A public hospital trust is inviting tenders for robots that carry medicines, infusion bags and samples to its wards. Porters now walk these rounds all day, and controlled drugs need a locked handover. The robot is a locked cabinet on a self-driving wheeled base. It has two compartments, each opened separately by authorised staff.

It shares corridors, ramps and lifts with patients and visitors, and is wiped with disinfectant every day. If it loses power, staff must still be able to push it aside and open both compartments. The trust's own technicians will service it. They must be able to change the battery with hand tools, without lifting the robot.

The charging stations are already installed. Each one presses on two flat contacts, 80 × 22 mm, centred 86 and 134 mm above the floor. It supplies 29.2 V at 12 A, and guides the robot in by an infrared beam 110 mm above the floor.

The maker builds hospital carts and cabinets and will deliver 200 robots a year. It has no press for cabinet-size mouldings, and two fitters do the assembly.

| Need | Target or limit |
|---|---|
| Size over everything | 600 mm wide, 950 mm long, 1,500 mm high |
| Lift car in which it must turn round | 1,100 × 1,400 mm |
| Mass, empty | at most 150 kg |
| Payload | 100 kg, all of it in one compartment if need be: 60 kg on the floor, 40 kg on a shelf |
| Room in each compartment | at least 90 L |
| Speed | at least 1.2 m/s |
| Ramps and sills | 1 in 20; 8 mm |
| Running time on one charge | 7 h |
| Push by a hand | 150 N, sideways at 1.2 m or down on the top, with no tipping or damage |
| Detection of people | ISO 3691-4 |

# The design

### Turning round in a lift

The lift car is the tightest limit: the robot must spin inside a 1.1 m circle. Laden, it weighs about 125 + 100 = 225 kg. With a rolling resistance of 1.5 %, the ramp asks for 225 × 9.81 × (0.05 + 0.015) = 143 N.

| Choice | Taken | Rejected, and why |
|---|---|---|
| Driven axle | two wheels at mid-length, four corner castors | axle 300 mm further back: the front corners sweep 1.49 m |
| Ground contact | a rocker on each side | rigid: at the foot of the ramp the drive wheels hang 8.6 mm clear. Sprung: one preload can't suit both 125 and 225 kg |
| Motors | along the rocker, with right-angle gearboxes | in line: 155 mm from rocker to centre plane, less 146 mm of motor, brake and encoder, leaves 9 mm for a gearbox |
| Compartments | side by side, doors on one side | stacked: doors some 700 mm wide swing into the corridor, against 352 mm |
| Scanners | two of 270°, in opposite corners | one in front: blind when backing out of the dock |

### Rockers that share the load

Each rocker has a drive wheel in front and a castor behind. Its pivot lies 150 mm behind the axle. The trailing castor touches down 228 mm behind the pivot, so in forward travel the wheel takes 228/378 = 60 % of the pivot's load, laden or empty. The swing of 6° and 7° gives the wheel 16 mm up and 18 mm down.

The worst pivot load comes with all the payload at the rear and the nose just unloaded: (225 − 20) × 9.81 / 2 = 1.0 kN a side, with 20 kg for both rockers. The wheel stands 44 mm outboard of the pivot's middle. The outer bush therefore takes most of the load, and about 1.5 kN when the tread scrubs sideways. The 16 mm pin bends at 1,500 × 11.8 / 398 = 44 MPa.

The rocker is a 10 mm plate. A scrub of 325 N at 150 mm bends it at 56 MPa across the pivot hole. The wheel's overhang twists it as well: 650 × 48.5 + 325 × 79 = 57,000 N mm, or about 33 MPa of shear.

### From motor to tread

- **Torque:** 1.27 N m × 20 × 0.9 = 23 N m at each wheel, 60 N m peak. The gearbox is rated 40 N m, 64 peak. The ramp needs 143 × 0.085 / 2 = 6 N m.
- **Speed:** 3,000 / 20 = 150 rpm on a 170 mm wheel, 1.33 m/s.
- **Key:** 60 N m on a 14 mm shaft is 8.6 kN. Over 1.7 × 20 mm of key flank in the hub that is about 250 MPa, which C45 bears: normalised, it yields at about 305 in the hub's thickness.
- **Bearings:** the hub runs in two 6005 bearings, so the gearbox carries torque only. The outer one sees 650 × 34/20 + 325 × 85/20 = 2.5 kN, against a static rating of about 6.5 kN.
- **Brakes:** 1.5 × 20 = 30 N m a wheel. A latching knob lifts both by cable when there is no power.

### An open slot between base and cabinet

The scanners need a clear view all round, so a slot runs round the robot from 215 to 258 mm above the floor. Four 30 mm posts carry the cabinet from inside it. The electronics tray lies between them on rubber mounts.

### Two lockable compartments

A welded frame of steel tube, 25 × 25 and 50 × 25 mm, carries two stainless liners. Each is 288 mm wide, 457 deep and 808 high inside, or 106 L. The shelf bends at 400 × 283 / 8 over 98 mm³ = 144 MPa, without counting its rims. The floor cover, under 600 N spread over its opening, sees 139 MPa as a simple strip.

Each door is a closed aluminium box 16 mm thick on two torque hinges. Steel sheet of the same thickness for the doors and the plain side would add about 16 kg. The lock pulls its bolt with 60 N; gasket and friction should take about 40 N, an estimate to be tested. A key frees both bolts by cable.

### Battery, dock and leads

A 25.6 V, 32 Ah lithium iron phosphate battery suits the stations and fills in 32/12 = 2.7 h at best. It slides into a steel tunnel low between the rockers, which helps against tipping. Brass contacts stand 2 mm proud of the front panel.

Each motor lead has a loop for the rocker's swing. One trunk climbs between the liners to the roof, where screen, stop button and lock board sit. Grommets or edge trim line many of the cable ways through the steel. The leads of the bumper, the docking receiver and the front and rear sonars still cross bare openings in the chassis flanges, and the lamp leads in their channels; these need grommets or edge trim before release. The two floor openings for the motor and battery leads have edge trim too, as the bare 4 mm sheet would chafe them.

Batteries, motors, gearboxes, castors, scanners, hinges and locks are bought.

### Large covers without large mouldings

| Pieces | Material | Process | What it asks of the shape |
|---|---|---|---|
| Chassis, tunnel, rockers | S235 | laser, folding, welding | bearing seats faced after welding |
| Cabinet frame | S235 tube | sawn, drilled, welded in a jig | square cuts |
| Pins, hubs | C45 | turned | hub seats in one chucking |
| Shells, roof | ABS, 3 mm | thermoformed, trimmed | draft, rounded edges |
| Belt, base lid | ABS V0, 3 mm | thermoformed, routed | draft, rounded edges |
| End panels | ABS, 5 mm | routed | flat |
| Liners, shelves | stainless 304 | laser, folding, welding | simple bends |
| Doors | aluminium 5052 | laser, folding, welding | shallow pans |
| Roof bosses, accents | ABS | injection-moulded | small enough for a press |
| Sensor hoods | resin | printed | a flat flange to stand on |

### Two fitters, two halves

The fitters build each drive on the bench and screw it under the welded chassis. Castors, scanners, battery, panels, lights and electronics follow. The cabinet is built separately with its posts, lowered onto the base and screwed from below; the doors come last.

For service, the base's fuses and boards are reached through a screwed cover in each compartment's floor. The battery comes out behind the rear panel and a small door, six screws in all.

### Check against the brief

| Target | Verdict |
|---|---|
| Size | Met: 528 × 864 × 1,353 mm with castors turned outward, against 600 × 950 × 1,500; the new scanner places must keep within this |
| Lift car | Met: 955 mm circle; to be checked again with the scanners moved out |
| Mass | 125 kg estimated, against 150; to be weighed |
| Payload, shelf | Calculated pieces hold: shelf 144 and floor cover 139 MPa, where 304 yields at about 210; rocker √(56² + 3 × 33²) = 80 MPa, where S235 yields at 235. Liner and frame welds to be load-tested |
| 90 L | Met: 106 L, less rails and hinges |
| 1.2 m/s | Met: 1.33 m/s |
| Ramp | Torque met. With all load at the rear the nose should stay down to about 5°, against 2.9°; to be tested |
| 8 mm sill | Missed from rest with all load in front. Evenly laden, the front castors need about 420 N, a friction of 0.44 from rest; to be tested. The robot must back off and take the sill with a run, at a speed found by test; samples will feel the jolt. In reverse, at a crawl, it has no such run, so it must turn round in the lift and leave nose first |
| 7 h | Missed: the robot returns to its dock at 20 % charge, so 0.8 × 819 Wh / 7 h = 94 W, and the electronics alone take about 90 W. Only a full discharge, at 117 W, might reach it. It needs a larger battery, sized on the measured drive power; mass and charging time grow with it. Castors and gearboxes let the tunnel grow only in height; whether that is enough must be checked |
| Hand push | Tips at about 125 × 9.81 × 0.169 / 1.2 = 173 N, against 150, castors turned inward; tipping and roof to be tested |
| ISO 3691-4 | Missed: the scanners look over the standard's 200 mm lying test body. Sonars and cameras may see it, but are not safety-rated |
| Charging stations | Contacts match: 80 × 22 mm at 86 and 134 mm, receiver at 110 mm. The bumper and the front sensor hood stand 1 mm further out, and the cabinet's belly 11 mm; they must be set back if a station's front would press them; docking to be tested, with the scanners moved out |
| Battery change | Met: hand tools, robot on its wheels |
| No power | Knob and key provided; pushing effort to be tested |
| Separate, authorised opening | Each door has its own lock, and the roof a card reader; the access control that ties them together isn't in the model yet and must be written before release |
| Disinfectant | To be tested: alcohol can craze the acrylic face |

The scanner height is the main weak spot. It is the price of a slot above the chassis, and it needs further protection before the robot runs among patients. Both scanners must be lowered until their beams meet a lying body well below its top. A slot that low would run into the 170 mm wheels, so the scanners must also move out and look along the robot's sides; chassis corners and castor mounts must be laid out anew. A load wholly in front also takes weight off the drive wheels in braking, so wet-floor stopping must be measured before the scanner fields are set. With an even load, too, a stop at 2 m/s² asks 225 × 2 = 450 N of the drive wheels, a friction of about 0.47 before any weight shifts. A wet floor may not give that, so a gentler stop with longer fields must be worked out. With all the load at the rear, the nose lifts beyond about 9.81 × tan 5° = 0.9 m/s², so a safety stop of 2 m/s² in reverse would tip the body back until the rockers reach their stops. Backing down a ramp leaves only 9.81 × (tan 5° − 0.05) = 0.37 m/s², so the robot reverses at no more than 0.1 m/s and brakes at 0.2 m/s², over 0.1² / (2 × 0.2) = 0.025 m, with scanner fields to match. Both figures rest on the 5°, which must be tested first. A forward start lifts the nose as a stop in reverse does, so it must stay well under the same 0.9 m/s² on the level and 0.37 m/s² up a ramp. The crawl speed must be tested with the brakes falling in at once.

### Still blind to a patient on the floor

Six changes are missing from the model that follows: the lower scanners, the gentler stop, the access control, the last grommets and trim, the larger battery and the run at sills. The first four and the tests of the slow reverse hold up its release; the battery and the run at sills must be settled before the tender.

design.py (build123d, millimetres) builds the pieces and their assembly, and ends with product, the parts list, where each made piece names the folder of its shop programs. Its other words: bodies: what moves as one, the first standing still; joins: how the copies of a body hold; joints: a tree, each at 0 in the pose drawn; stops: copies that meet at the end of a range; couples: gears, screws, belts and cables; followers: pushed along until they touch; rolls: how it runs on the floor; cables: drawn only; order: each copy with the way it comes from, and how far; show: about six seconds of the product at work; along: threaded on before the wire is fixed; bends: pressed aside as the other moves; carries: the load of its use; yearly: how many are made in a year; spec: the ratings, loads, sizes and flows of such a product; drives: what moves each axis; tools: tool points with their payload. Part 1 of 5:

FILE: design.py
"""Hospital delivery robot: a locked two-door cabinet on a differential-drive base with load-sharing rockers.

The face looks toward -y and the doors toward +x. The origin lies on the floor between the drive wheels.
"""
import functools
import math

from build123d import *


X, Y, Z = Vector(1, 0, 0), Vector(0, 1, 0), Vector(0, 0, 1)
SIDES = (1, -1)
CLEAR = {3: 3.4, 4: 4.5, 5: 5.5, 6: 6.6, 8: 9, 10: 11}  # clearance holes, ISO 273
FRAME_CLEAR = 4.8  # M4, coarse series: for what is screwed to the welded frame
CLINCH_HOLE = {4: 5.4, 6: 8.7}
WELD_HOLE = {6: 8, 8: 10.5}  # takes the centring collar of a DIN 929 weld nut
RIVET_HOLE, RIVET_HEAD, RIVET_L, RIVET_NECK = 6, 8.5, 9, 3.5  # countersunk rivet nut M4, as set
BOND = 0.1  # bond line of glue or transfer tape
EDGE_BREAK = 0.3  # on the free cut edges of chassis, castor beam, battery cradle and swing arms
WALL = 3  # thermoformed ABS
DRAFT = math.tan(math.radians(1))

# ---- Cabinet skin
HALF_W, HALF_L, CORNER_R = 250, 415, 40
SHELL_LOW, SHELL_TOP, SHELL_EDGE_R = 383.5, 1270, 6
SEAM_Y = 357  # the shells end here, beside the doors
BELLY_RISE, BELLY_HALF, BELLY_LOW, BELLY_TOP, BELLY_R = 10, 203, 502, 825, 20
BELLY_SIDE_SLOPE, BELLY_TOP_SLOPE = 34, 17
CHIN_Z = 457  # the belly has sloped back to the band here
FACE_HALF, FACE_LOW, FACE_R, FACE_T = 200, 855, 38, 4
SUNK = 4.6  # depth of the face's recess, of the band's seat and of the rear field
FACE_BACK = SUNK - BOND - HALF_L
EYE_X, EYE_Z, EYE_R, EYE_DOTS, EYE_START, EYE_STEP = 95, 1066, 42, 15, 10, 20
EYE_DOT_FIRST, EYE_DOT_LAST, EYE_WINDOW = (11, 7), (4.5, 4), 112  # dots: along the ring, across it
TRIM_T = 1.5
ACCENT = [(240, 840), (200.5, 789, 12), (200.5, 561, 12), (240, 511), (242.5, 513), (223, 567, 12), (223, 784, 12), (242.5, 838)]
BAND = [(240, SHELL_LOW), (231, 418, 100), (211, 455, 14)]
REAR_FIELD_HALF = 175  # sunk field that stiffens the rear shell
LABEL_D, LABEL_Z = 98, 838

# ---- Roof
ROOF_LOW, ROOF_TOP, ROOF_RUN, ROOF_X, ROOF_Y, ROOF_R = SHELL_TOP + 0.3, 1320, 44, 241, 409, 38
SCREEN_X, SCREEN_Z, SCREEN_TILT = 146, 1314, 23.5  # middle of the screen, on the roof's outer face
SCREEN_W, SCREEN_H = 217, 136  # 10.1 inch, 16:10
SCOOP_HALF, SCOOP_SLOPE = 200, 9
MOUND_FOOT, MOUND_TOP, MOUND_Z = (-170, 220, 250, 110), (40, 100, 128, 20), 1353  # x from, x to, half length, radius
STOP_AT, DISH_D, DISH_Z, STOP_HOLE = (-112, 215), 70, 1300, 22.3  # IEC 60947-5-1 panel hole
RIM_LOW, RIM_DIP_Y, RIM_RISE_Y = 5, 225, 345
LENS_AT, READER_AT, LENS_D, DIMPLE_D, DIMPLE_T = (58, -184), (50, 163), 12, 14, 0.6  # beside the screen: down its slope, along it

# ---- Belt, slot and base skin
BASE_X, BASE_Y, BASE_R = 245, 412, 38
BELT_LOW, BELT_TOP, BELT_EDGE_R = 258, 382, 6
LID_LOW, LID_TOP, LID_EDGE_R = 207, 215, 5
WELL_X, WELL_Y, WELL_R = 150, 286, 8  # opening through lid and belt
SLOT_X, SLOT_Y, DIFFUSER_T = 191, 324, 3
SKIRT_LOW, SKIRT_TOP, SKIRT_T, PANEL_T, PANEL_HALF = 122, 206.5, 4, 5, 200
APRON_TOP_Y, APRON_LOW_Y, APRON_LOW = 258, 222, 52
STRIP_TOP_Y, STRIP_LOW_Y, STRIP_LOW, STRIP_T = 176, 146, 170, 1
TAB_TOP_X, TAB_LOW_X, TAB_LOW = 135, 64, 44
BUMPER_HALF, BUMPER_H, BUMPER_PROUD, RUB_H = 60, 22, 3, 12
CONTACT_W, CONTACT_H, CONTACT_T, CONTACT_PROUD, CONTACT_Z = 80, 22, 12, 2, (86, 134)
DOCK_EYE, DOCK_EYE_PITCH, DOCK_EYE_Z = (14, 8), 31, 110
FLOOR_EYE, FLOOR_EYE_Z, FLOOR_TILT = (16, 9), 187, 20  # it sees the floor 0.6 m ahead of the castors
HOOD, HOOD_Z, HOOD_R, HOOD_PROUD, HOOD_BROW_Z = (30, 24), 191, 6, 3, 194
PANEL_SCREW_X, PANEL_SCREW_Z = 81, 114
SONAR_D, SONAR_PITCH, SONAR_X, SONAR_Z, SIDE_SONAR_Y, SIDE_SONAR_Z = 16, 27, 104.5, 161, 215, 168
DEPTH_X, DEPTH_LENSES, DEPTH_LENS_D = 57, (-28, -1, 28), 16
UP_CAMERA_Z, UP_CAMERA_TILT, LEVEL_CAMERA_Z = 369, 28, 354
LEVEL_RECESS, LEVEL_RECESS_T = (112, 34), 1.4
NOTCH_TOP, NOTCH_LOW, NOTCH_Z = (-134, 6), (-112, -16), 355  # recess for the camera that looks up
TAG_CAMERA_AT, TAG_LENS_D = (152, 375), 9
SCANNER_AT, SCANNER_D = (198, -367), 56

# ---- Chassis
CHASSIS_T, CHASSIS_TOP = 4, LID_TOP - WALL
CHASSIS_UNDER = CHASSIS_TOP - CHASSIS_T
SKIRT_GAP = 3
CHASSIS_X, CHASSIS_Y, SIDE_FLANGE_Y, END_FLANGE_X = BASE_X - SKIRT_T - SKIRT_GAP, 397, 335, 160
BEAM_Y, RIB_Y, RIB_END_LOW, RIB_TAPER = 300, (189, 300), 183, (112, 150)  # a beam in front; ribs behind the hangers and the rear posts
CABLE_WAY, CABLE_WAY_Y, WAY_R, EDGE_T, EDGE_LIP = (190, 32), -266, 10, 1.5, 3  # with a rubber profile round its edge
REAR_WAY_AT, REAR_WAY_D, GROMMET_LIP = (99, 266), 20, 2
HATCHES = [(-90, 90, -215, -60), (-60, 60, -25, 36)]  # for the motors' leads, and for the battery's
BEAM_HOLE_D, BEAM_HOLES, BEAM_HOLE_Z, FLOOR_LEAD_Z = 35, (-110, 0, 110), 168, 190
SKIRT_STUDS, STUD_HEAD_D, STUD_D, STUD_BARB, STUD_HOLE = [(278, 150), (-278, 150), (185, 85), (-185, 85)], 18, 8, 0.6, 12
ARCH_HALF, ARCH_R = 88, 80  # the wheel comes off through the side flange
REAR_SCREWS = [(148, 140), (-148, 140), (148, 190), (-148, 190)]
PANEL_GAP = BASE_Y - PANEL_T - CHASSIS_Y
CONTACT_SCREW_X, CONTACT_SEAT, CONTACT_THREAD = 25, 5, 8
POST_D, POST_X, POST_Y, POST_THREAD = 30, 128, 268, 20
SCANNER_BASE, SCANNER_LOW, SCANNER_TOP, SCANNER_PITCH, SCANNER_SCREW_Z, SCANNER_FOOT_Y = 60, 184, 254, 36, 192, 318

# ---- Controls, sunk in the belt's rear wall
POCKET, POCKET_Z, POCKET_Y, POCKET_BACK_T, POCKET_WALL = (300, 62), 348, 384, 6, 6
SWITCH_D, SWITCH_L, SWITCH_PITCH, SWITCH_FLANGE_T = 46, 54, 62, 6  # main switch and both cable actuators
ACTUATOR_X, CASING_X, DRUM_D, DRUM_FROM, DRUM_TO = 80, 8, 20, 30, 46.5  # a quarter turn pulls each wire 6 mm
BUTTON_X, BUTTON_HOLE = 135, 19.2

# ---- Castors: top plate 100 x 85 with holes 80 x 60
CASTOR_X, CASTOR_Y, REAR_CASTOR_Y, CASTOR_D, CASTOR_W, CASTOR_H, CASTOR_TRAIL = 178, 349, 343, 100, 32, SKIRT_LOW, 35
CASTOR_PLATE, CASTOR_HOLES, CASTOR_RACE, CASTOR_HUB = (100, 85, 3), (80, 60), 64, 40

# ---- Drive and suspension; y counts from the wheel's axle, z from the floor
WHEEL_D, WHEEL_W, WHEEL_OUT, RIM_D, WHEEL_WEB = 170, 44, 230, 144, 8
AXLE_Z = WHEEL_D / 2
# Each arm is a rocker, with the drive wheel at one end and a rear castor at the other. The drive wheels carry nearly half of the
# weight and the four castors share the rest; the swing follows a hollow or hump of 25 mm, as at the foot of an 8 deg ramp.
# The pivots lie far enough back to keep the front castors down when only the rear compartment is loaded.
PIVOT_Y, PIVOT_Z, ARM_SWING, ARM_STOP = 150, 65, 6, 7  # the nose rises to its buffer; the tail squeezes its own and stops on the rear rib
ARM_X, ARM_T, ARM_BOSS, ARM_BORE, SEAT_D, SEAT_T = 159.5, 10, 46, 51, 88, 0.5  # both seats are faced after welding
ARM_IN, ARM_OUT = ARM_X - ARM_T / 2 + SEAT_T, ARM_X + ARM_T / 2 - SEAT_T
BUFFER_D, BUFFER_H, BUFFER_STUD, BUFFER_REACH = 25, 30, 6, 130
PILOT_D, FLANGE_PCD, SERVO, SHAFT_D = 50, 70, 60, 14  # 60 mm servo flange: pilot 50, four M5 on 70, shaft 14
KEY, KEY_L, KEY_FROM, MOTOR_KEY_L = 5, 25, 3, 20  # DIN 6885 A 5 x 5
MOTOR_X, MOTOR_FACE, MOTOR_L, BRAKE_L, ENCODER_L, GEAR_RATIO = 76, -66, 90, 32, 24, 20
MOTOR_PLUG_L, LEVER_X, LEVER_L, LEVER_SWING, CASING_STOP_Y = 45, 42, 30, 12, -135
BEARING_D, BEARING_OD, BEARING_W, BEARING_GAP, BEARING_FROM = 25, 47, 12, 8, 4  # 6005
BEARING_TO = BEARING_FROM + 2 * BEARING_W + BEARING_GAP
HOUSING_D, HOUSING_L, HOUSING_FLANGE_D, HOUSING_FLANGE_T = 58, 47, 84, 8
SEAL_D, SEAL_W = 30, 7  # DIN 3760 AS 30 x 47 x 7
HUB_FLANGE_D, HUB_FLANGE_T, HUB_PCD = 56, 8, 41
HUB_FACE = HOUSING_L + 1 + HUB_FLANGE_T
HUB_SEAT_D, HUB_PILOT_D, HOUSING_PILOT_D, PIN_SHANK_D = BEARING_D + 0.01, BEARING_D - 0.04, ARM_BORE - 0.04, 15.94  # k5 in the bearings; the others slip
HUB_RELIEF_D, HUB_RELIEF_FROM, PILOT_L, SHOULDER_D = 19, 31, 4, 42
INNER_SPACER, OUTER_SPACER = (SEAL_D, BEARING_D + 0.2), (BEARING_OD - 0.2, SHOULDER_D)
HUB_GROOVE, BORE_GROOVE = (23.9, 1.3, BEARING_FROM - 1.4), (49.5, 1.85, BEARING_TO + 0.15)  # DIN 471 and DIN 472: diameter, width, lower edge
PIN_D, BUSH_OD, BUSH_L, TUBE_D, TUBE_L = 16, 18, 17, 28, 79.4
HANGER_X, HANGER_W, HANGER_T, HANGER_HALF, HANGER_TOE, HANGER_SCREWS = 164, 92, 5, 30, 20, ((140, 181), 22)  # flat bar 60 x 5
PIN_HEAD_D, PIN_HEAD_T, PIN_L, PIN_GROOVE = 22, 4, HANGER_W + 4.5, (15.2, 1.1, -HANGER_W - 1.6)

# ---- Battery, slot lights and electronics
BATTERY, BATTERY_LOW, BATTERY_BACK, BATTERY_PAD = (160, 345, 108), 58, CHASSIS_Y - 5.5, (120, 35, 8)
BATTERY_FRONT, BATTERY_TOP = BATTERY_BACK - BATTERY[1], BATTERY_LOW + BATTERY[2]
TUNNEL_T, TUNNEL_X, TUNNEL_END, TUNNEL_WAY = 2, BATTERY[0] / 2 + 1, CHASSIS_Y - CHASSIS_T - 1, (366, 188)
SOCKET_WALL_Y, SOCKET_Z, SOCKET_BODY, SOCKET_PITCH, BATTERY_NOSE = BATTERY_FRONT - 3.5, 140, (64, 28, 26), 52, (36, 18, 14)
POLE_D, POLE_X, POLE_GRIP, POLE_STUD = 8, 9, 10, 20  # the stud stands so far behind the socket's face
SIGNAL_D, SIGNAL_RISES, SIGNAL_GRIP = 1.5, (-5, 0, 5), 6  # the charge gauge's pins, between the poles; they meet last
BATTERY_DOOR_T, BATTERY_DOOR_SCREWS = 3, [(96, 135), (-96, 135)]
CHANNEL_T, CHANNEL_FOOT, CHANNEL_GAP, CHANNEL_FOOT_HOLE, CHANNEL_TOP_HOLE = 2, 21, 16, 13, 8
STANDOFF_Z, LED_Z, LED_LEAD = 242, 229, 20
SIDE_CHANNEL = dict(web=SLOT_X - DIFFUSER_T - CHANNEL_GAP, half=283, feet=(-245, 0, 245), tops=(-230, 0, 230), studs=(-260, 0, 260))
END_CHANNEL = dict(web=SLOT_Y - DIFFUSER_T - CHANNEL_GAP, half=185, feet=(-100, 100), tops=(-82, -32, 32, 82), studs=(-145, 145))
MOUNT_H, MOUNT_X, MOUNT_Y = 15, 120, 232
TRAY_X, TRAY_Y, TRAY_T, TRAY_HOLE, TRAY_HOLE_Y = 145, 245, 2, 50, (-130, 20)
TRAY_TOP = CHASSIS_TOP + MOUNT_H + TRAY_T
BOARD_T, BOARD_R, BOARD_LIFT, BOARD_EDGE = 1.6, 3, 10, 5
UNIT_FOOT, UNIT_EDGE = 3, 6
# Bought units, screwed from above: middle, size, sockets
TRAY_UNITS = {"Servo drive": ((-85, -145), (100, 150, 36), 10), "Contactor": ((-3, 196), (50, 76, 55), 4), "Main fuse": ((0, 115), (30, 70, 25), 2),
              "Computer": ((85, 65), (110, 160, 50), 9), "Converter": ((75, 188), (90, 66, 32), 2), "Safety relay": ((75, -192), (120, 66, 23), 14),
              "Inertial sensor": ((0, -55), (36, 40, 14), 1)}
TOP_UNITS = {"Screen computer": ((-70, -110), (130, 100, 26), 6), "Radio": ((-70, -235), (90, 70, 22), 3)}
POWER_BOARD, MOTION_BOARD, LOCK_BOARD = ((-85, 130), (100, 180)), ((85, -85), (96, 130)), ((-70, 105), (100, 76))
# Upright plugs on the maker's boards, from each board's middle
POWER_PLUGS = {"battery": (-24, -40), "charge": (-24, 76), "computer": (33, -34), "converter": (33, -16), "safety": (33, 12), "motion": (33, 30),
               "precharge": (33, -52), "control": (22, -80), "button": (-24, -80)}
MOTION_PLUGS = {"supply": (-36, -48), "lights": (-41, -16), "fan": (-41, 16), "control": (-41, 38), "drive": (41, -44), "computer": (41, -28),
                "front sonars": (41, -12), "rear sonars": (41, 12), "inertial": (41, 27), "dock": (41, 44), "safety": (0, 57)}
CONTROL_LEAD = ["+24V", "RELAY_N", "BUTTON_IN", "HOLD_N"]  # from the motion board to the power board, pin for pin
LOCK_PLUGS = {"supply": (-30, -28), "screen": (-8, -28), "eye 1": (12, -26), "eye 2": (29, -26), "lock 1": (-30, 31), "lock 2": (-10, 31), "door 1": (10, 31), "door 2": (28, 31)}
FAN_Y, FAN, FAN_T, FAN_PITCH, SPEAKER_AT = 365, 60, 25, 50, (-160, -365)
CAMERA, CAMERA_PITCH, BRACKET_T = (90, 25, 25), 45, 2
EYE_BOARD_D, EYE_SCREW_R, EYE_GUIDE_T, EYE_LIFT = 104, 26, 2.5, 8

# ---- Cabinet frame, liners and doors
TUBE, TUBE_WIDE, TUBE_WALL, TUBE_R = 25, 50, 2, 3
FRAME_X, FRAME_Y, FRAME_LOW, FRAME_TOP, DECK_T = 230, 361, 388, 1260, 3
PANEL_SHIM = 3  # under the right panel's lower flange; chosen to suit the welded frame
RAIL_X, RAIL_Y = FRAME_X - TUBE / 2, FRAME_Y - TUBE / 2
POST_L = FRAME_LOW - CHASSIS_TOP
DECK_TOP = FRAME_LOW + TUBE + DECK_T
UPRIGHT_L = FRAME_TOP - TUBE - DECK_TOP
RAIL_SCREWS, END_RAIL_SCREWS = (-320, -130, 130, 320), (-50, 50)
RAIL_Z = (FRAME_LOW + TUBE / 2, FRAME_TOP - TUBE / 2)
BOSS_D, ROOF_BOSS_X, ROOF_BOSS_Y, PLUG_D = 26, 115, 318, 12  # plugs shut the ways to the roof's screws
SHELL_FIX_X, SHELL_BRACKET, SHELL_HOLE, PEG_D, PEG_L = 150, 40, 10, 6, 20
FLOAT_HOLE, WASHER = 8, (16, 4.3, 1.2)  # an M4 screw with a large washer takes up 2 mm each way
MULLION_HALF, MULLION_T = 40, 2
SKIN_T, HEADER_LIP = 1.5, 3
TOP_PLATE_Z = FRAME_TOP + SKIN_T
TRUNK_AT, LATCH_WIRES_AT, TRUNK_HOLE = (-5, 22), (150, 0), 20
DOOR_T, DOOR_LOW, DOOR_TOP, DOOR_EDGE, DOOR_MEET, DOOR_OPEN = 16, 385, 1259, 354, 1.5, 105
DOOR_BACK, DOOR_MID = HALF_W - DOOR_T, (DOOR_LOW + DOOR_TOP) / 2
GASKET_T, GASKET_W = 6, 7
LINER_T, LINER_PLAY, LINER_SEAL = 1, 6, (15, 9)  # play to the mullion and to the top rail, shut by a foam strip
LINER_W, LINER_TOP = FRAME_Y - TUBE - MULLION_HALF - LINER_PLAY, FRAME_TOP - TUBE - LINER_PLAY
LINER_FACE = FRAME_Y - TUBE - LINER_T  # inner face of the wall that carries the hinges
LINER_Y = LINER_FACE + LINER_T - LINER_W / 2
SERVICE_HATCH, COVER, COVER_T, COVER_SEAL_T = (330, 230), (380, 280), 1.5, 2  # in each floor: the way to fuses, boards and plugs
COVER_SCREW_X, COVER_SCREW_Y = (178, 60), 128
COVER_Z = DECK_TOP + LINER_T + 0.8 * COVER_SEAL_T
SHELF_LEVELS, SHELF_X, SHELF_L, SHELF_RIM, SHELF_T = (620, 825, 1030), -16, 410, 20, 1.2
SHELF_RAIL, SHELF_LIP, SHELF_STOP = 15, 10, 5  # the shelf is lifted over the stop to come out
HINGE_RISE, CUP_D, CUP_DEEP, CUP_MIDDLE, CUP_FLANGE_T = 320, 35, 11.5, 4.5, 1.2  # 35 mm cup hinge
CUP_SCREWS, PLATE_SCREWS, HINGE_PIN = (10.5, 24), (39.5, 16), (8.6, 10.2)
LATCH_Y, STRIKER_UP, STRIKER_NECK, LOCK_SCREWS, BOLT_TRAVEL = -17, 50, 20, (75, 105), 6
STRIKER_D, STRIKER_THREAD, STRIKER_COLLAR, STRIKER_HEAD, STRIKER_FLATS = 6, 8, (16, 3), (16, 9), 13
LOCK_T, LOCK_MOUTH, BOLT_TIP, RELEASE_BOSS, RELEASE_SLIDE = 28, (20, 17.2), 4, 14, 10  # the mouth keeps the head within 0.6 of the bolt, which covers 4 of it
PLUNGER_UP, PLUNGER_PITCH, PLUNGER_TRAVEL = 170, 32, 10
LATCH_SCREWS = (*LOCK_SCREWS, PLUNGER_UP - PLUNGER_PITCH / 2, PLUNGER_UP + PLUNGER_PITCH / 2)
CLEAT_V, CLEAT_U, CLEAT_T, MONITOR_T, SCREEN_SEAL_T, SCREEN_SEAL_GAP = 128, (-25, 35), 8, 10, 2, 1.4


# ---------------------------------------------------------------- Sketch and placing helpers

def tan(degrees):
    return math.tan(math.radians(degrees))


def cos(degrees):
    return math.cos(math.radians(degrees))


def sin(degrees):
    return math.sin(math.radians(degrees))


def outline(corners, plane=Plane.XY):
    """A face through corners (u, v) or (u, v, radius), looking along the plane's normal."""
    if sum(a[0] * b[1] - b[0] * a[1] for a, b in zip(corners, corners[1:] + corners[:1])) < 0:
        corners = corners[::-1]
    points, ends, edges = [Vector(c[0], c[1]) for c in corners], [], []
    for k, (corner, p) in enumerate(zip(corners, points)):
        radius = corner[2] if len(corner) > 2 else 0
        back, ahead = (points[k - 1] - p).normalized(), (points[(k + 1) % len(points)] - p).normalized()
        half = back.get_angle(ahead) / 2
        middle = p + (back + ahead).normalized() * (radius / sin(half) - radius) if radius else None
        ends.append((p + back * (radius / tan(half)), middle, p + ahead * (radius / tan(half))))
    for (start, middle, end), following in zip(ends, ends[1:] + ends[:1]):
        if middle is not None:
            edges.append(Edge.make_three_point_arc(start, middle, end))
        if (following[0] - end).length > 1e-6:
            edges.append(Edge.make_line(end, following[0]))
    return plane * Face(Wire(edges))


def spun(corners):
    """A section (radius, z) to revolve about the z axis."""
    return outline(corners, Plane.XZ)


def box(u0, u1, v0, v1, radius=0):
    """The corners of a rectangle."""
    return [(u0, v0, radius), (u1, v0, radius), (u1, v1, radius), (u0, v1, radius)]


def window(u, v, size, radius):
    """The corners of a rounded rectangle about its middle."""
    return box(u - size[0] / 2, u + size[0] / 2, v - size[1] / 2, v + size[1] / 2, radius)


def mirrored(corners):
    """One half of an outline, and its mirror image in u."""
    return list(corners) + [(-c[0], *c[1:]) for c in reversed(corners)]


def folded(path, thickness, radius):
    """The corners of a bent sheet's section: one face follows the path, the sheet lies to its left."""
    points = [Vector(*p) for p in path]
    ways = [(b - a).normalized() for a, b in zip(points, points[1:])]
    right, left = [], []
    for p, before, after in zip(points, ways[:1] + ways, ways + ways[-1:]):
        turn = before.cross(after).Z
        across = p + Z.cross(before + after) * (thickness / (1 + before.dot(after)))
        radii = (0, 0) if abs(turn) < 1e-9 else (radius + thickness, radius) if turn > 0 else (radius, radius + thickness)
        right.append((p.X, p.Y, radii[0]))
        left.append((across.X, across.Y, radii[1]))
    return right + left[::-1]


def flange(corner, out, way, leg, thickness):
    """The section of a square flange with an inner radius of one thickness; corner is its sharp outer corner."""
    path = [(-2 * thickness - 1, 0), (0, 0), (0, leg)]
    return outline(folded(path, thickness, thickness), Plane(corner, out, out.cross(way)))


def at_x(x):
    """A sketch plane with u = y and v = z; it looks toward +x."""
    return Plane.YZ.offset(x)


def at_y(y):
    """A sketch plane with u = x and v = z; it looks toward -y."""
    return Plane.XZ.offset(-y)


def at_z(z):
    return Plane.XY.offset(z)


def aim(point, way):
    """A place whose z axis points along way: for a screw, toward its head."""
    return Plane(Vector(point), z_dir=way).location


def grid(us, vs):
    return [(u, v) for u in us for v in vs]


def both(size):
    return (size, -size)


BASE = (Align.CENTER, Align.CENTER, Align.MIN)
HALF_TURN = Rot(0, 0, 180)
TURNS = (Location(), HALF_TURN)
SCREEN = Plane((SCREEN_X, 0, SCREEN_Z), (cos(SCREEN_TILT), 0, -sin(SCREEN_TILT)), (sin(SCREEN_TILT), 0, cos(SCREEN_TILT)))


# ---------------------------------------------------------------- Shells, face and trim

def cap_plan(half, front, radius, wall, past):
    """The plan of a shell's end, with draft toward its rim, which it passes by past."""
    rim, nose = half - wall + past * DRAFT, half - wall - (front - SEAM_Y) * DRAFT
    return mirrored([(rim, past - SEAM_Y), (nose, wall - front, radius - wall)])


def cap_body(wall, past):
    """What both shells share: rounded corners and a rounded shoulder."""
    with BuildPart() as cap:
        extrude(outline(cap_plan(HALF_W, HALF_L, CORNER_R, wall, past), at_z(SHELL_LOW - past)), SHELL_TOP)
        split(bisect_by=Plane((0, -SEAM_Y, SHELL_TOP - wall), z_dir=(0, -DRAFT, 1)), keep=Keep.BOTTOM)
        shoulder = cap.faces().sort_by(Axis.Z)[-1].edges().sort_by(Axis.Y)[:-1]
        fillet(shoulder, SHELL_EDGE_R - wall)
    return cap.part


def neck_body(wall, past, top=CHIN_Z + 20):
    """The set-back foot of the front shell, which carries the blue band."""
    with BuildPart() as neck:
        plan = cap_plan(BASE_X, BASE_Y, BASE_R, wall + TRIM_T + BOND, past)
        extrude(outline(plan, at_z(SHELL_LOW - past)), top - SHELL_LOW + past)
    return neck.part


@functools.cache
def front_body(wall=0.0, past=0.0):
    """The front shell as a solid, wall inside its outer face."""
    belly_y, neck_y, sunk = -HALF_L - BELLY_RISE, TRIM_T + BOND - BASE_Y, 2 * BELLY_RISE
    half, top = BELLY_HALF - wall * tan(BELLY_SIDE_SLOPE / 2), BELLY_TOP - wall * tan(BELLY_TOP_SLOPE / 2)
    wide, high = half + sunk / tan(BELLY_SIDE_SLOPE), top + sunk / tan(BELLY_TOP_SLOPE)
    with BuildPart() as belly:
        loft([outline(box(-half, half, CHIN_Z - 20, top, BELLY_R), at_y(belly_y + wall)),
              outline(box(-wide, wide, CHIN_Z - 50, high, BELLY_R + wide - half), at_y(belly_y + wall + sunk))], ruled=True)
        fillet(belly.faces().sort_by(Axis.Y)[0].edges(), 14 - wall)
    chin = Plane((0, belly_y, BELLY_LOW), X, (0, BELLY_LOW - CHIN_Z, neck_y - belly_y)).offset(wall)
    with BuildPart() as body:
        add(cap_body(wall, past))
        add(belly.part)
        split(bisect_by=chin, keep=Keep.TOP)
        add(neck_body(wall, past))
        floor, grow = SUNK + wall - HALF_L, 0.8 + wall * tan(22.5)
        loft([outline(box(-FACE_HALF - g, FACE_HALF + g, FACE_LOW - g, SHELL_TOP + 100 + g, FACE_R + g), at_y(floor + grow - g))
              for g in (grow, grow + 20)], ruled=True, mode=Mode.SUBTRACT)  # recess for the face
    return body.part


def make_front_shell():
    with BuildPart() as shell:
        add(front_body())
        add(front_body(WALL, 5), mode=Mode.SUBTRACT)
        with BuildSketch(at_y(-HALF_L)):
            with Locations(*grid(both(EYE_X), [EYE_Z])):
                Circle(EYE_WINDOW / 2)
        extrude(amount=-10, mode=Mode.SUBTRACT)
    return shell.part


@functools.cache
def rear_body(wall=0.0, past=0.0):
    floor, half = SUNK + wall - HALF_L, REAR_FIELD_HALF + wall * tan(10)
    with BuildPart() as body:
        add(cap_body(wall, past))
        extrude(outline(mirrored([(half, floor, 20 + wall), (half + 10 / tan(20), floor - 10)])), SHELL_TOP + 10, mode=Mode.SUBTRACT)
    return body.part


def make_rear_shell():
    with BuildPart() as shell:
        add(rear_body())
        add(rear_body(WALL, 5), mode=Mode.SUBTRACT)
    return shell.part


def eye_dots():
    """Place, turn and size of each dot of an eye, clockwise from nine o'clock."""
    dots = []
    for k in range(EYE_DOTS):
        angle, size = EYE_START + k * EYE_STEP, [first + (last - first) * k / (EYE_DOTS - 1) for first, last in zip(EYE_DOT_FIRST, EYE_DOT_LAST)]
        dots.append(((-EYE_R * cos(angle), EYE_R * sin(angle)), 90 - angle, size))
    return dots


def make_face():
    with BuildPart() as panel:
        extrude(outline(mirrored([(FACE_HALF, SHELL_TOP - 0.5, 1), (FACE_HALF, FACE_LOW, FACE_R)]), at_y(FACE_BACK)), FACE_T)
        with BuildSketch(at_y(FACE_BACK)):
            for (u, v), turn, size in eye_dots():
                with Locations((u - EYE_X, v + EYE_Z), (u + EYE_X, v + EYE_Z)):
                    SlotOverall(*size, rotation=turn)
        extrude(amount=FACE_T, mode=Mode.SUBTRACT)
    return panel.part


@functools.cache
def make_left_accent():
    with BuildPart() as accent:
        extrude(outline(ACCENT, at_y(CORNER_R / 2 - HALF_L)), BELLY_RISE + CORNER_R / 2 + 2, taper=2.5)
        add(front_body(-TRIM_T - BOND), mode=Mode.INTERSECT)
        add(front_body(-BOND), mode=Mode.SUBTRACT)
    return accent.part


def make_right_accent():
    with BuildPart() as accent:
        add(make_left_accent())
        mirror(about=Plane.YZ, mode=Mode.REPLACE)
    return accent.part


def make_band():
    with BuildPart() as blank:
        extrude(outline(mirrored(BAND), at_y(-SEAM_Y - 10)), 80)
        add(neck_body(-TRIM_T - BOND, 5), mode=Mode.INTERSECT)
    with BuildPart() as band:
        thicken([face for face in blank.faces() if face.normal_at().Y < -0.1], -TRIM_T)
        with Locations(aim((TAG_CAMERA_AT[0], -BASE_Y, TAG_CAMERA_AT[1]), -Y)):
            Hole(16, 5)  # arch over the small camera
    return band.part


def make_door_disc():
    with BuildPart() as disc:
        Cylinder(LABEL_D / 2, 0.2, align=BASE)
    return disc.part


# ---------------------------------------------------------------- Roof

def roof_plan(z, wall=0.0):
    """The outline of the roof's sloping edge at the height z."""
    rise = ROOF_TOP - SHELL_TOP
    slope, inside = (z - SHELL_TOP) * ROOF_RUN / rise, wall * math.hypot(rise, ROOF_RUN) / rise
    back = slope + inside
    return outline(box(back - ROOF_X, ROOF_X - back, back - ROOF_Y, ROOF_Y - back, ROOF_R - slope / 5 - 0.7 * inside), at_z(z))


@functools.cache
def roof_body(wall=0.0, past=0.0):
    def mound(sizes, z):
        x0, x1, half, radius = sizes
        return outline(box(x0, x1, -half, half, radius), at_z(z - 1.03 * wall))

    with BuildPart() as hill:
        loft([mound(MOUND_FOOT, ROOF_TOP - 2), mound(MOUND_TOP, MOUND_Z)], ruled=True)
    flank = [(SCOOP_HALF, -wall, 150 + wall), (SCOOP_HALF + 400, 400 * tan(SCOOP_SLOPE) - wall), (SCOOP_HALF + 400, 120)]
    with BuildPart() as body:
        loft([roof_plan(ROOF_LOW - past, wall), roof_plan(ROOF_TOP - wall, wall)], ruled=True)
        fillet(body.faces().sort_by(Axis.Z)[-1].edges(), 5 - wall)
        add(hill.part)
        extrude(outline(mirrored(flank), Plane(SCREEN.origin, Y, SCREEN.x_dir)), 150, both=True, mode=Mode.SUBTRACT)
        floor = DISH_D / 2 + wall * tan(20)  # dish for the stop button
        revolve(Pos(*STOP_AT, DISH_Z - wall) * spun([(0, 0), (floor, 0, 8 + wall), (floor + 60 / tan(40), 60), (0, 60)]), Axis((*STOP_AT, 0), Z), mode=Mode.SUBTRACT)
    return body.part


def roof_window():
    """The screen's window, seen from above."""
    half = SCREEN_H * cos(SCREEN_TILT) / 2
    return box(SCREEN_X - half, SCREEN_X + half, -SCREEN_W / 2, SCREEN_W / 2, 3.5)


def make_roof():
    with BuildPart() as roof:
        add(roof_body())
        add(roof_body(WALL, 5), mode=Mode.SUBTRACT)
        extrude(outline(roof_window(), at_z(SHELL_TOP)), 100, mode=Mode.SUBTRACT)
        with Locations((*STOP_AT, DISH_Z)):
            Hole(STOP_HOLE / 2, 10)
        with Locations(SCREEN.location * Pos(*LENS_AT)):
            Hole(LENS_D / 2, 6)
        with Locations(SCREEN.location * Pos(*READER_AT)):
            Hole(DIMPLE_D / 2, DIMPLE_T)  # where the card is held
    return roof.part


def rim_body(wall, past=0.0):
    with BuildPart() as body:
        loft([roof_plan(ROOF_LOW - past, wall), roof_plan(ROOF_TOP - 0.5 + past, wall)], ruled=True)
    return body.part


def rim_edge():
    """The cut that lowers the blue rim along both sides, seen from above."""
    low, high = ROOF_X - RIM_LOW + 2.5, ROOF_X - ROOF_RUN
    half = [(high - 14, RIM_RISE_Y + 8, 4), (high + 4, RIM_RISE_Y - 12, 40), (low, RIM_DIP_Y, 200)]
    return mirrored([(u, -v, r) for u, v, r in half] + half[::-1])


def make_roof_rim():
    with BuildPart() as rim:
        add(rim_body(-TRIM_T - BOND))
        add(rim_body(-BOND, 2), mode=Mode.SUBTRACT)
        extrude(outline(rim_edge(), at_z(SHELL_TOP - 1)), 100, mode=Mode.SUBTRACT)
    return rim.part


# ---------------------------------------------------------------- Belt, lid and skirts

def tub_body(rim, floor, edge, wall=0.0, past=0.0):
    """A drafted tub with the base's outline at its rim and a rounded edge round its floor."""
    way = 1 if rim > floor else -1
    with BuildPart() as tub:
        for z in (rim + way * past, floor + way * wall):
            back = wall + way * (rim - z) * DRAFT
            with BuildSketch(at_z(z)):
                RectangleRounded(2 * (BASE_X - back), 2 * (BASE_Y - back), BASE_R - back)
        loft(ruled=True)
        fillet(tub.faces().sort_by(Axis.Z)[0 if way > 0 else -1].edges(), edge - wall)
    return tub.part


def belt_notch():
    return [(NOTCH_TOP[0], BELT_TOP), (NOTCH_LOW[0], NOTCH_Z), (NOTCH_LOW[1], NOTCH_Z), (NOTCH_TOP[1], BELT_TOP)]


def level_recess():
    return window(DEPTH_X, LEVEL_CAMERA_Z, LEVEL_RECESS, LEVEL_RECESS[1] / 2)


def make_belt():
    with BuildPart() as belt:
        add(tub_body(BELT_TOP, BELT_LOW, BELT_EDGE_R))
        add(tub_body(BELT_TOP, BELT_LOW, BELT_EDGE_R, WALL, 5), mode=Mode.SUBTRACT)
        extrude(outline(belt_notch(), at_y(10 - BASE_Y)), 20, mode=Mode.SUBTRACT)
        extrude(outline(level_recess(), at_y(LEVEL_RECESS_T - BASE_Y)), 5, mode=Mode.SUBTRACT)
        extrude(outline(box(*both(POCKET[0] / 2), POCKET_Z - POCKET[1] / 2, BELT_TOP), at_y(BASE_Y + 10)), 20, mode=Mode.SUBTRACT)
        with Locations(*[aim((DEPTH_X + u, -BASE_Y, LEVEL_CAMERA_Z), -Y) for u in DEPTH_LENSES]):
            Hole(DEPTH_LENS_D / 2, 8)
        with Locations(aim((TAG_CAMERA_AT[0], -BASE_Y, TAG_CAMERA_AT[1]), -Y)):
            Hole(TAG_LENS_D / 2, 8)
        for corners in belt_windows():
            extrude(outline(corners, at_z(BELT_LOW)), WALL, mode=Mode.SUBTRACT)
        for d, points in belt_holes():
            with Locations(*[(*p, BELT_LOW) for p in points]):
                Hole(d / 2, WALL + 1)
    return belt.part


def make_base_lid():
    with BuildPart() as lid:
        add(tub_body(LID_LOW, LID_TOP, LID_EDGE_R))
        add(tub_body(LID_LOW, LID_TOP, LID_EDGE_R, WALL, 5), mode=Mode.SUBTRACT)
        extrude(outline(box(-WELL_X, WELL_X, -WELL_Y, WELL_Y, WELL_R), at_z(LID_TOP)), -WALL, mode=Mode.SUBTRACT)
        for d, points in lid_holes():
            with Locations(*[(*p, LID_TOP) for p in points]):
                Hole(d / 2, WALL + 1)
    return lid.part


def sonar_holes(middles, z):
    return [(u + v, z) for u in middles for v in both(SONAR_PITCH / 2)]


def make_side_skirt():
    plan = [(PANEL_HALF + 0.5, -BASE_Y), (BASE_X, -BASE_Y), (BASE_X, BASE_Y), (PANEL_HALF + 0.5, BASE_Y)]
    side = mirrored([(BASE_Y + 5, SKIRT_TOP), (BASE_Y + 5, SKIRT_LOW), (APRON_TOP_Y, SKIRT_LOW, 6), (APRON_LOW_Y, APRON_LOW, 6)])
    with BuildPart() as skirt:
        extrude(outline(folded(plan, SKIRT_T, BASE_R - SKIRT_T)), LID_TOP)
        extrude(outline(side, at_x(PANEL_HALF - 5)), 60, mode=Mode.INTERSECT)
        with Locations(*[aim((BASE_X, *p), X) for p in sonar_holes(both(SIDE_SONAR_Y), SIDE_SONAR_Z)]):
            Hole(SONAR_D / 2 + 0.3, SKIRT_T + 1)
    return skirt.part


def make_side_strip():
    with BuildPart() as strip:
        extrude(outline(mirrored([(STRIP_TOP_Y, SKIRT_TOP, 1), (STRIP_LOW_Y, STRIP_LOW, 4)]), at_x(BASE_X)), STRIP_T)
    return strip.part


RUB_SECTION = [(BASE_X, APRON_LOW), (BASE_X + 3, APRON_LOW, 2), (BASE_X + 3, APRON_LOW + RUB_H, 2), (BASE_X, APRON_LOW + RUB_H)]


def make_rub_strip():
    """A rubber profile along the apron's lower edge."""
    with BuildPart() as strip:
        extrude(outline(RUB_SECTION, at_y(0)), APRON_LOW_Y - 4, both=True)
    return strip.part


def panel_cuts(front):
    """Recesses and openings of the front or rear panel: (corners, depth), or (diameter, place, depth)."""
    def slot(u, v, w, h, r=None):
        return box(u - w / 2, u + w / 2, v - h / 2, v + h / 2, r or min(w, h) / 2)

    shapes = [(slot(u, SONAR_Z, 60, 32), 1) for u in both(SONAR_X)] + [(slot(0, HOOD_Z, *HOOD, HOOD_R), PANEL_T)]
    rounds = [(SONAR_D + 0.6, p, PANEL_T) for p in sonar_holes(both(SONAR_X), SONAR_Z)]
    screws = grid(both(PANEL_SCREW_X), [PANEL_SCREW_Z]) if front else REAR_SCREWS
    rounds += [(14, p, 2) for p in screws] + [(CLEAR[4], p, PANEL_T) for p in screws]
    if front:
        shapes += [(slot(0, v, CONTACT_W + 1, CONTACT_H + 1), PANEL_T) for v in CONTACT_Z]
        shapes += [(slot(k * DOCK_EYE_PITCH, DOCK_EYE_Z, *DOCK_EYE, 2.5), PANEL_T) for k in (-1, 0, 1)]
    return shapes, rounds


def panel_edge(front):
    half = [(PANEL_HALF, SKIRT_TOP), (PANEL_HALF, SKIRT_LOW)]
    if front:
        half += [(TAB_TOP_X, SKIRT_LOW, 8), (TAB_LOW_X, TAB_LOW), (BUMPER_HALF + 1, TAB_LOW), (BUMPER_HALF + 1, TAB_LOW + BUMPER_H + 1, 2.5)]
    return mirrored(half)


def panel(front):
    shapes, rounds = panel_cuts(front)
    with BuildPart() as plate:
        extrude(outline(panel_edge(front), at_y(-BASE_Y)), -PANEL_T)
        for corners, depth in shapes:
            extrude(outline(corners, at_y(-BASE_Y)), -depth, mode=Mode.SUBTRACT)
        for d, (u, v), depth in rounds:
            with Locations(aim((u, -BASE_Y, v), -Y)):
                Hole(d / 2, depth)
    return plate.part


def make_front_panel():
    return panel(True)


def make_rear_panel():
    return panel(False)


FLOOR_LOOK = Plane((0, (HOOD_BROW_Z - FLOOR_EYE_Z) * tan(FLOOR_TILT) - HOOD_PROUD - BASE_Y, FLOOR_EYE_Z), X, (0, -cos(FLOOR_TILT), -sin(FLOOR_TILT)))
FLOOR_SENSOR, HOOD_T = (20, 11, 7), 1.5


def make_sensor_hood():
    """A brow in the panel; the face under it looks down."""
    back, top = PANEL_T + BOND - BASE_Y, HOOD_Z + HOOD[1] / 2
    with BuildPart() as hood:
        extrude(outline(window(0, HOOD_Z, [size - 0.4 for size in HOOD], HOOD_R), at_y(back)), PANEL_T + HOOD_PROUD + 1)
        split(bisect_by=FLOOR_LOOK, keep=Keep.BOTTOM)
        split(bisect_by=Plane((0, -BASE_Y, top), X, (0, HOOD_BROW_Z - top, HOOD_PROUD)), keep=Keep.BOTTOM)
        extrude(outline(window(0, HOOD_Z - 1, (HOOD[0] + 12, HOOD[1] + 6), 3), at_y(back)), -2)
        extrude(outline(window(0, 0, FLOOR_EYE, 3), FLOOR_LOOK), -HOOD_T, mode=Mode.SUBTRACT)
        extrude(outline(window(0, 0, [size + 0.4 for size in FLOOR_SENSOR[:2]], 2), FLOOR_LOOK.offset(-HOOD_T)), -20, mode=Mode.SUBTRACT)
    return hood.part


CONTROLS_X = (0, *both(ACTUATOR_X))  # main switch, door key, brake release
CONTROL_SCREWS_X = [x + u for x in CONTROLS_X for u in both(SWITCH_PITCH / 2)]


def make_control_pocket():
    """Bonded behind the belt's rear wall; knobs and buttons stay inside the outline."""
    low, back = POCKET_Z - POCKET[1] / 2 - POCKET_WALL, POCKET_Y - POCKET_BACK_T
    with BuildPart() as pocket:
        section = [(back, low), (-belt_inside(low) - BOND, low), (-belt_inside(BELT_TOP) - BOND, BELT_TOP), (back, BELT_TOP)]
        extrude(outline(section, at_x(0)), POCKET[0] / 2 + POCKET_WALL, both=True)
        fillet(pocket.edges().filter_by(Axis.Y, tolerance=0.1), 3)
        extrude(outline(window(0, POCKET_Z, POCKET, 3), at_y(POCKET_Y)), POCKET_Y - BASE_Y, mode=Mode.SUBTRACT)
        for d, across in ((SWITCH_D + 2, CONTROLS_X), (5, CONTROL_SCREWS_X), (BUTTON_HOLE, both(BUTTON_X))):
            with Locations(*[aim((u, POCKET_Y, POCKET_Z), Y) for u in across]):
                Hole(d / 2, POCKET_BACK_T)
    return pocket.part


# ---------------------------------------------------------------- Chassis

def on_circle(diameter, count=4, start=45):
    return [(diameter / 2 * cos(start + k * 360 / count), diameter / 2 * sin(start + k * 360 / count)) for k in range(count)]


def turned(points):
    """Points of the plan, and their twins half a turn round."""
    return list(points) + [(-u, -v) for u, v in points]


def channel_points(key, across):
    """Places in the plan along all four light channels, across from their webs."""
    return turned([(SIDE_CHANNEL["web"] + across, v) for v in SIDE_CHANNEL[key]] + [(u, -END_CHANNEL["web"] - across) for u in END_CHANNEL[key]])


HANGER_HOLES = [(side * u, PIVOT_Y + v) for side in SIDES for u, v in grid(HANGER_SCREWS[0], both(HANGER_SCREWS[1]))]
BUFFERS = grid(both(ARM_X), [PIVOT_Y + v for v in both(BUFFER_REACH)])
REAR_WAYS = grid(both(REAR_WAY_AT[0]), REAR_WAY_AT[1:])
SCANNER_HOLES = turned([(SCANNER_AT[0] + u, -SCANNER_FOOT_Y) for u in both(SCANNER_PITCH / 2)])
FOOT_HOLES, BELT_HOLES = channel_points("feet", -CHANNEL_FOOT_HOLE), channel_points("tops", CHANNEL_TOP_HOLE)
POSTS, MOUNTS = grid(both(POST_X), both(POST_Y)), grid(both(MOUNT_X), both(MOUNT_Y))
CASTOR_BOLTS = grid(both(CASTOR_HOLES[0] / 2), both(CASTOR_HOLES[1] / 2))
BEAM_BOLTS = [(x + u, v - CASTOR_Y) for x in both(CASTOR_X) for u, v in CASTOR_BOLTS]
FAN_HOLES = [(u, FAN_Y + v) for u, v in grid(both(FAN_PITCH / 2), both(FAN_PITCH / 2))]


def lid_holes():
    return [(SCANNER_D + 3, turned([SCANNER_AT])), (CLEAR[4], FOOT_HOLES), (16, [p for p in HANGER_HOLES if abs(p[0]) > WELL_X]), (10, BUFFERS)]


def belt_holes():
    grille = [(SPEAKER_AT[0] + u, SPEAKER_AT[1] + v) for u, v in grid(range(-20, 21, 10), (-10, 0, 10))]
    return [(CLEAR[4], BELT_HOLES + FAN_HOLES + grille)]


def belt_windows():
    """The well, the fan's outlet and the air inlets, all in the slot's ceiling."""
    outlet = [box(-half, half, FAN_Y + v - 3.5, FAN_Y + v + 3.5, 3.5) for v, half in ((-21, 17), (-10.5, 26), (0, 28), (10.5, 26), (21, 17))]
    inlets = [box(u - 3.5, u + 3.5, v - 45, v + 45, 3.5) for u, v in grid(both(212), (-200, -90))]
    return [box(-WELL_X, WELL_X, -WELL_Y, WELL_Y, WELL_R)] + outlet + inlets

def make_chassis():
    t, flat_x, flat_y = CHASSIS_T, CHASSIS_X - 2 * CHASSIS_T, CHASSIS_Y - 2 * CHASSIS_T
    half = [(END_FLANGE_X, -flat_y), (END_FLANGE_X, -SIDE_FLANGE_Y, 3), (flat_x, -SIDE_FLANGE_Y)]
    side = mirrored([(SIDE_FLANGE_Y, CHASSIS_TOP + 1), (SIDE_FLANGE_Y, SKIRT_LOW), (APRON_TOP_Y - 6, SKIRT_LOW, 6), (APRON_LOW_Y - 6, APRON_LOW, 6),
                     (ARCH_HALF, APRON_LOW, 4), (ARCH_HALF, AXLE_Z + ARCH_R, ARCH_R)])
    mouth = TUNNEL_X + TUNNEL_T
    ends = {-1: [(END_FLANGE_X, SKIRT_LOW), (TAB_TOP_X - 10, SKIRT_LOW, 6), (BUMPER_HALF, TAB_LOW + 2, 3)],
            1: [(END_FLANGE_X, SKIRT_LOW + 8, 3), (END_FLANGE_X - 40, SKIRT_LOW), (mouth, SKIRT_LOW, 3), (mouth, BATTERY_TOP + 4, 3)]}  # clear of castors and battery
    with BuildPart() as chassis:
        extrude(outline(mirrored(half + [(c[0], -c[1], *c[2:]) for c in half[::-1]]), at_z(CHASSIS_TOP)), -t)
        for s in SIDES:
            with BuildPart():
                extrude(flange((s * CHASSIS_X, 0, CHASSIS_TOP), s * X, -Z, CHASSIS_TOP, t), SIDE_FLANGE_Y, both=True)
                extrude(outline(side, at_x(0)), HALF_W, both=True, mode=Mode.INTERSECT)
                for v in both(SIDE_SONAR_Y):
                    extrude(outline(box(v - 27, v + 27, SIDE_SONAR_Z - 14, SIDE_SONAR_Z + 14, 3), at_x(s * CHASSIS_X)), -s * t, mode=Mode.SUBTRACT)
                with Locations(*[aim((s * CHASSIS_X, *p), s * X) for p in SKIRT_STUDS]):
                    Hole(STUD_HOLE / 2, t)
            with BuildPart():
                extrude(flange((0, s * CHASSIS_Y, CHASSIS_TOP), s * Y, -Z, CHASSIS_TOP, t), END_FLANGE_X, both=True)
                extrude(outline(mirrored([(END_FLANGE_X, CHASSIS_TOP + 1)] + ends[s]), at_y(0)), HALF_L, both=True, mode=Mode.INTERSECT)
                holes = [(14, grid(both(SONAR_X), [SONAR_Z])), (STUD_HOLE, [(0, FLOOR_LEAD_Z)])]
                holes += [(4, REAR_SCREWS + BATTERY_DOOR_SCREWS)] if s > 0 else [(4, grid(both(PANEL_SCREW_X), [PANEL_SCREW_Z])), (10, [(0, TAB_LOW + BUMPER_H / 2 + 3)])]
                for d, points in holes:
                    with Locations(*[aim((u, s * CHASSIS_Y, v), s * Y) for u, v in points]):
                        Hole(d / 2, t)
                if s < 0:  # way for the contacts' terminals
                    extrude(outline(box(-42, 42, CONTACT_Z[0] - 12, CONTACT_Z[1] + 14, 5), at_y(-CHASSIS_Y)), -t, mode=Mode.SUBTRACT)
        for corners in [box(*sizes, WAY_R) for sizes in HATCHES] + [window(0, CABLE_WAY_Y, CABLE_WAY, WAY_R)]:
            extrude(outline(corners, at_z(CHASSIS_TOP)), -t, mode=Mode.SUBTRACT)
        for d, points in ((WELD_HOLE[6], HANGER_HOLES), (REAR_WAY_D, REAR_WAYS), (CLEAR[8], POSTS), (6, BUFFERS), (4, FOOT_HOLES + MOUNTS)):
            with Locations(*[(*p, CHASSIS_TOP) for p in points]):
                Hole(d / 2, t)
        with Locations(*[(*p, CHASSIS_TOP) for p in SCANNER_HOLES]):
            CounterSinkHole(CLEAR[4] / 2, 4.6, t, 90)
    return chassis.part


def make_castor_beam():
    t, half, nose = CHASSIS_T, CHASSIS_X - CHASSIS_T - 0.2, CHASSIS_Y - CHASSIS_T
    with BuildPart() as beam:
        extrude(outline(folded([(-nose, CASTOR_H), (-BEAM_Y, CASTOR_H), (-BEAM_Y, CHASSIS_UNDER)], t, t), at_x(0)), half, both=True)
        extrude(outline(mirrored([(half, 1 - BEAM_Y), (half, -nose, 14)])), CHASSIS_TOP, mode=Mode.INTERSECT)
        extrude(outline(mirrored([(half, CASTOR_H - 1), (half, CHASSIS_UNDER - 6), (half - 6, CHASSIS_UNDER)]), at_y(0)), HALF_L, mode=Mode.INTERSECT)
        with Locations(*[(*p, CASTOR_H) for p in BEAM_BOLTS]):
            Hole(WELD_HOLE[8] / 2, t)
        keyways = [(p[0], SCANNER_SCREW_Z) for p in SCANNER_HOLES[:2]]  # a key reaches the scanner's screws
        for d, points in ((BEAM_HOLE_D, grid(BEAM_HOLES, [BEAM_HOLE_Z])), (12, keyways)):
            with Locations(*[aim((u, -BEAM_Y, v), Y) for u, v in points]):
                Hole(d / 2, t)
    return beam.part


def make_chassis_rib():
    """It spans the side flanges, passes over both rockers and keeps the battery down; the rear one is the rockers' end stop."""
    half = CHASSIS_X - CHASSIS_T - 0.2
    edge = [(half - 6, CHASSIS_UNDER), (half, CHASSIS_UNDER - 6), (half, RIB_END_LOW), (RIB_TAPER[1], RIB_END_LOW, 20), (RIB_TAPER[0], BATTERY_TOP + 1, 20)]
    with BuildPart() as rib:
        extrude(outline(mirrored(edge), at_y(0)), CHASSIS_T / 2, both=True)
        with Locations(*[aim((p[0], 0, SCANNER_SCREW_Z), Y) for p in SCANNER_HOLES[2:]]):
            Hole(9 / 2, CHASSIS_T)  # a key reaches the scanner's screws
    return rib.part


def make_post():
    with BuildPart() as post:
        Cylinder(POST_D / 2, POST_L, align=BASE)
        chamfer(post.edges().filter_by(GeomType.CIRCLE), 0.8)
        with Locations(aim((0, 0, POST_L), Z), aim((0, 0, 0), -Z)):
            Hole(8 / 2, POST_THREAD)
            Hole(6.8 / 2, POST_THREAD + 5)
    return post.part


def make_scanner_bracket():
    t, back = CHASSIS_T, SCANNER_AT[1] + SCANNER_BASE / 2
    with BuildPart() as bracket:
        extrude(outline(folded([(10 - SCANNER_FOOT_Y, CHASSIS_UNDER), (back, CHASSIS_UNDER), (back, SCANNER_LOW)], t, t), at_x(SCANNER_AT[0])), 27, both=True)
        with Locations(*[(*p, CHASSIS_UNDER) for p in SCANNER_HOLES[:2]]):
            Hole(4 / 2, t)
        with Locations(*[aim((p[0], back, SCANNER_SCREW_Z), Y) for p in SCANNER_HOLES[:2]]):
            Hole(CLEAR[4] / 2, t)
    return bracket.part


def make_battery_cradle():
    """A tunnel, welded under the chassis and slotted for the ribs; the battery slides in from the rear, into a socket on the end wall."""
    t, low = TUNNEL_T, BATTERY_LOW - TUNNEL_T
    wall, start = TUNNEL_X + t, SOCKET_WALL_Y + t
    with BuildPart() as cradle:
        extrude(outline(folded([(-wall, CHASSIS_UNDER), (-wall, low), (wall, low), (wall, CHASSIS_UNDER)], t, t), at_y(start)), start - TUNNEL_END)
        side = [(start, low), (TUNNEL_END, low), (TUNNEL_END, CHASSIS_UNDER - 6), (TUNNEL_END - 6, CHASSIS_UNDER), (start, CHASSIS_UNDER)]
        extrude(outline(side, at_x(0)), wall, both=True, mode=Mode.INTERSECT)
        extrude(flange((0, SOCKET_WALL_Y - t, low), -Y, Z, CHASSIS_UNDER - low, t), SOCKET_BODY[0] / 2 + 8, both=True)
        for y in RIB_Y:
            extrude(outline(box(y - CHASSIS_T / 2 - 0.2, y + CHASSIS_T / 2 + 0.2, BATTERY_TOP + 0.8, CHASSIS_UNDER), at_x(0)), wall, both=True, mode=Mode.SUBTRACT)
        extrude(outline(window(0, SOCKET_Z, [size + 2 for size in BATTERY_NOSE[:2]], 4), at_y(SOCKET_WALL_Y)), t, mode=Mode.SUBTRACT)
        with Locations(*[aim((u, SOCKET_WALL_Y, SOCKET_Z), Y) for u in both(SOCKET_PITCH / 2)]):
            Hole(CLEAR[4] / 2, t)
        with Locations(aim((wall, *TUNNEL_WAY), X)):
            Hole(STUD_HOLE / 2, t)  # the rear floor sensor's lead
    return cradle.part


def make_battery_door():
    (x, z), wall = BATTERY_DOOR_SCREWS[0], TUNNEL_X + TUNNEL_T
    edge = [(wall - 6, BATTERY_TOP, 5), (wall - 6, z + 11, 3), (x + 11, z + 11, 5), (x + 11, z - 11, 5), (wall, z - 11, 3), (wall, BATTERY_LOW - TUNNEL_T, 5)]
    with BuildPart() as door:
        extrude(outline(mirrored(edge), at_y(CHASSIS_Y)), -BATTERY_DOOR_T)
        with Locations(*[aim((u, CHASSIS_Y, v), Y) for u, v in BATTERY_DOOR_SCREWS]):
            Hole(CLEAR[4] / 2, BATTERY_DOOR_T)
    return door.part


def insulator_edge():
    return mirrored([(48, CONTACT_Z[0] - 16, 4), (PANEL_SCREW_X + 11, PANEL_SCREW_Z - 12, 6), (PANEL_SCREW_X + 11, PANEL_SCREW_Z + 10, 6), (56, CONTACT_Z[1] + 16, 4)])


def insulator_cuts():
    """Seats of the contacts and the docking receiver's window, then the screw holes."""
    w, h = CONTACT_W / 2 + 0.15, CONTACT_H / 2 + 0.15
    shapes = [(box(-w, w, v - h, v + h, h), CONTACT_SEAT) for v in CONTACT_Z] + [(box(-42, 42, DOCK_EYE_Z - 7, DOCK_EYE_Z + 7, 3.5), PANEL_GAP)]
    rounds = [(CLEAR[4], p, PANEL_GAP) for p in grid(both(CONTACT_SCREW_X), CONTACT_Z)]
    return shapes, rounds + [(CLEAR[4], (u, PANEL_SCREW_Z), PANEL_GAP) for u in both(PANEL_SCREW_X)]


def make_insulator():
    front, (shapes, rounds) = PANEL_T - BASE_Y, insulator_cuts()
    with BuildPart() as block:
        extrude(outline(insulator_edge(), at_y(front)), -PANEL_GAP)
        for corners, depth in shapes:
            extrude(outline(corners, at_y(front)), -depth, mode=Mode.SUBTRACT)
        for d, (u, v), depth in rounds:
            with Locations(aim((u, front, v), -Y)):
                Hole(d / 2, depth)
    return block.part


def make_contact():
    with BuildPart() as contact:
        with BuildSketch():
            SlotOverall(CONTACT_W, CONTACT_H)
        extrude(amount=CONTACT_T)
        chamfer(contact.faces().sort_by(Axis.Z)[-1].edges(), 1)
        with Locations(*grid(both(CONTACT_SCREW_X), [0])):
            Hole(4 / 2, CONTACT_THREAD)
            Hole(3.3 / 2, CONTACT_THREAD + 1.5)
    return contact.part


# ---------------------------------------------------------------- Drive and suspension

def at_stop(y, z):
    """The point of the arm that lies at y, z of the chassis when its tail is at the stop."""
    u, v = y - PIVOT_Y, z - PIVOT_Z
    return PIVOT_Y + u * cos(ARM_STOP) + v * sin(ARM_STOP), PIVOT_Z - AXLE_Z + v * cos(ARM_STOP) - u * sin(ARM_STOP)
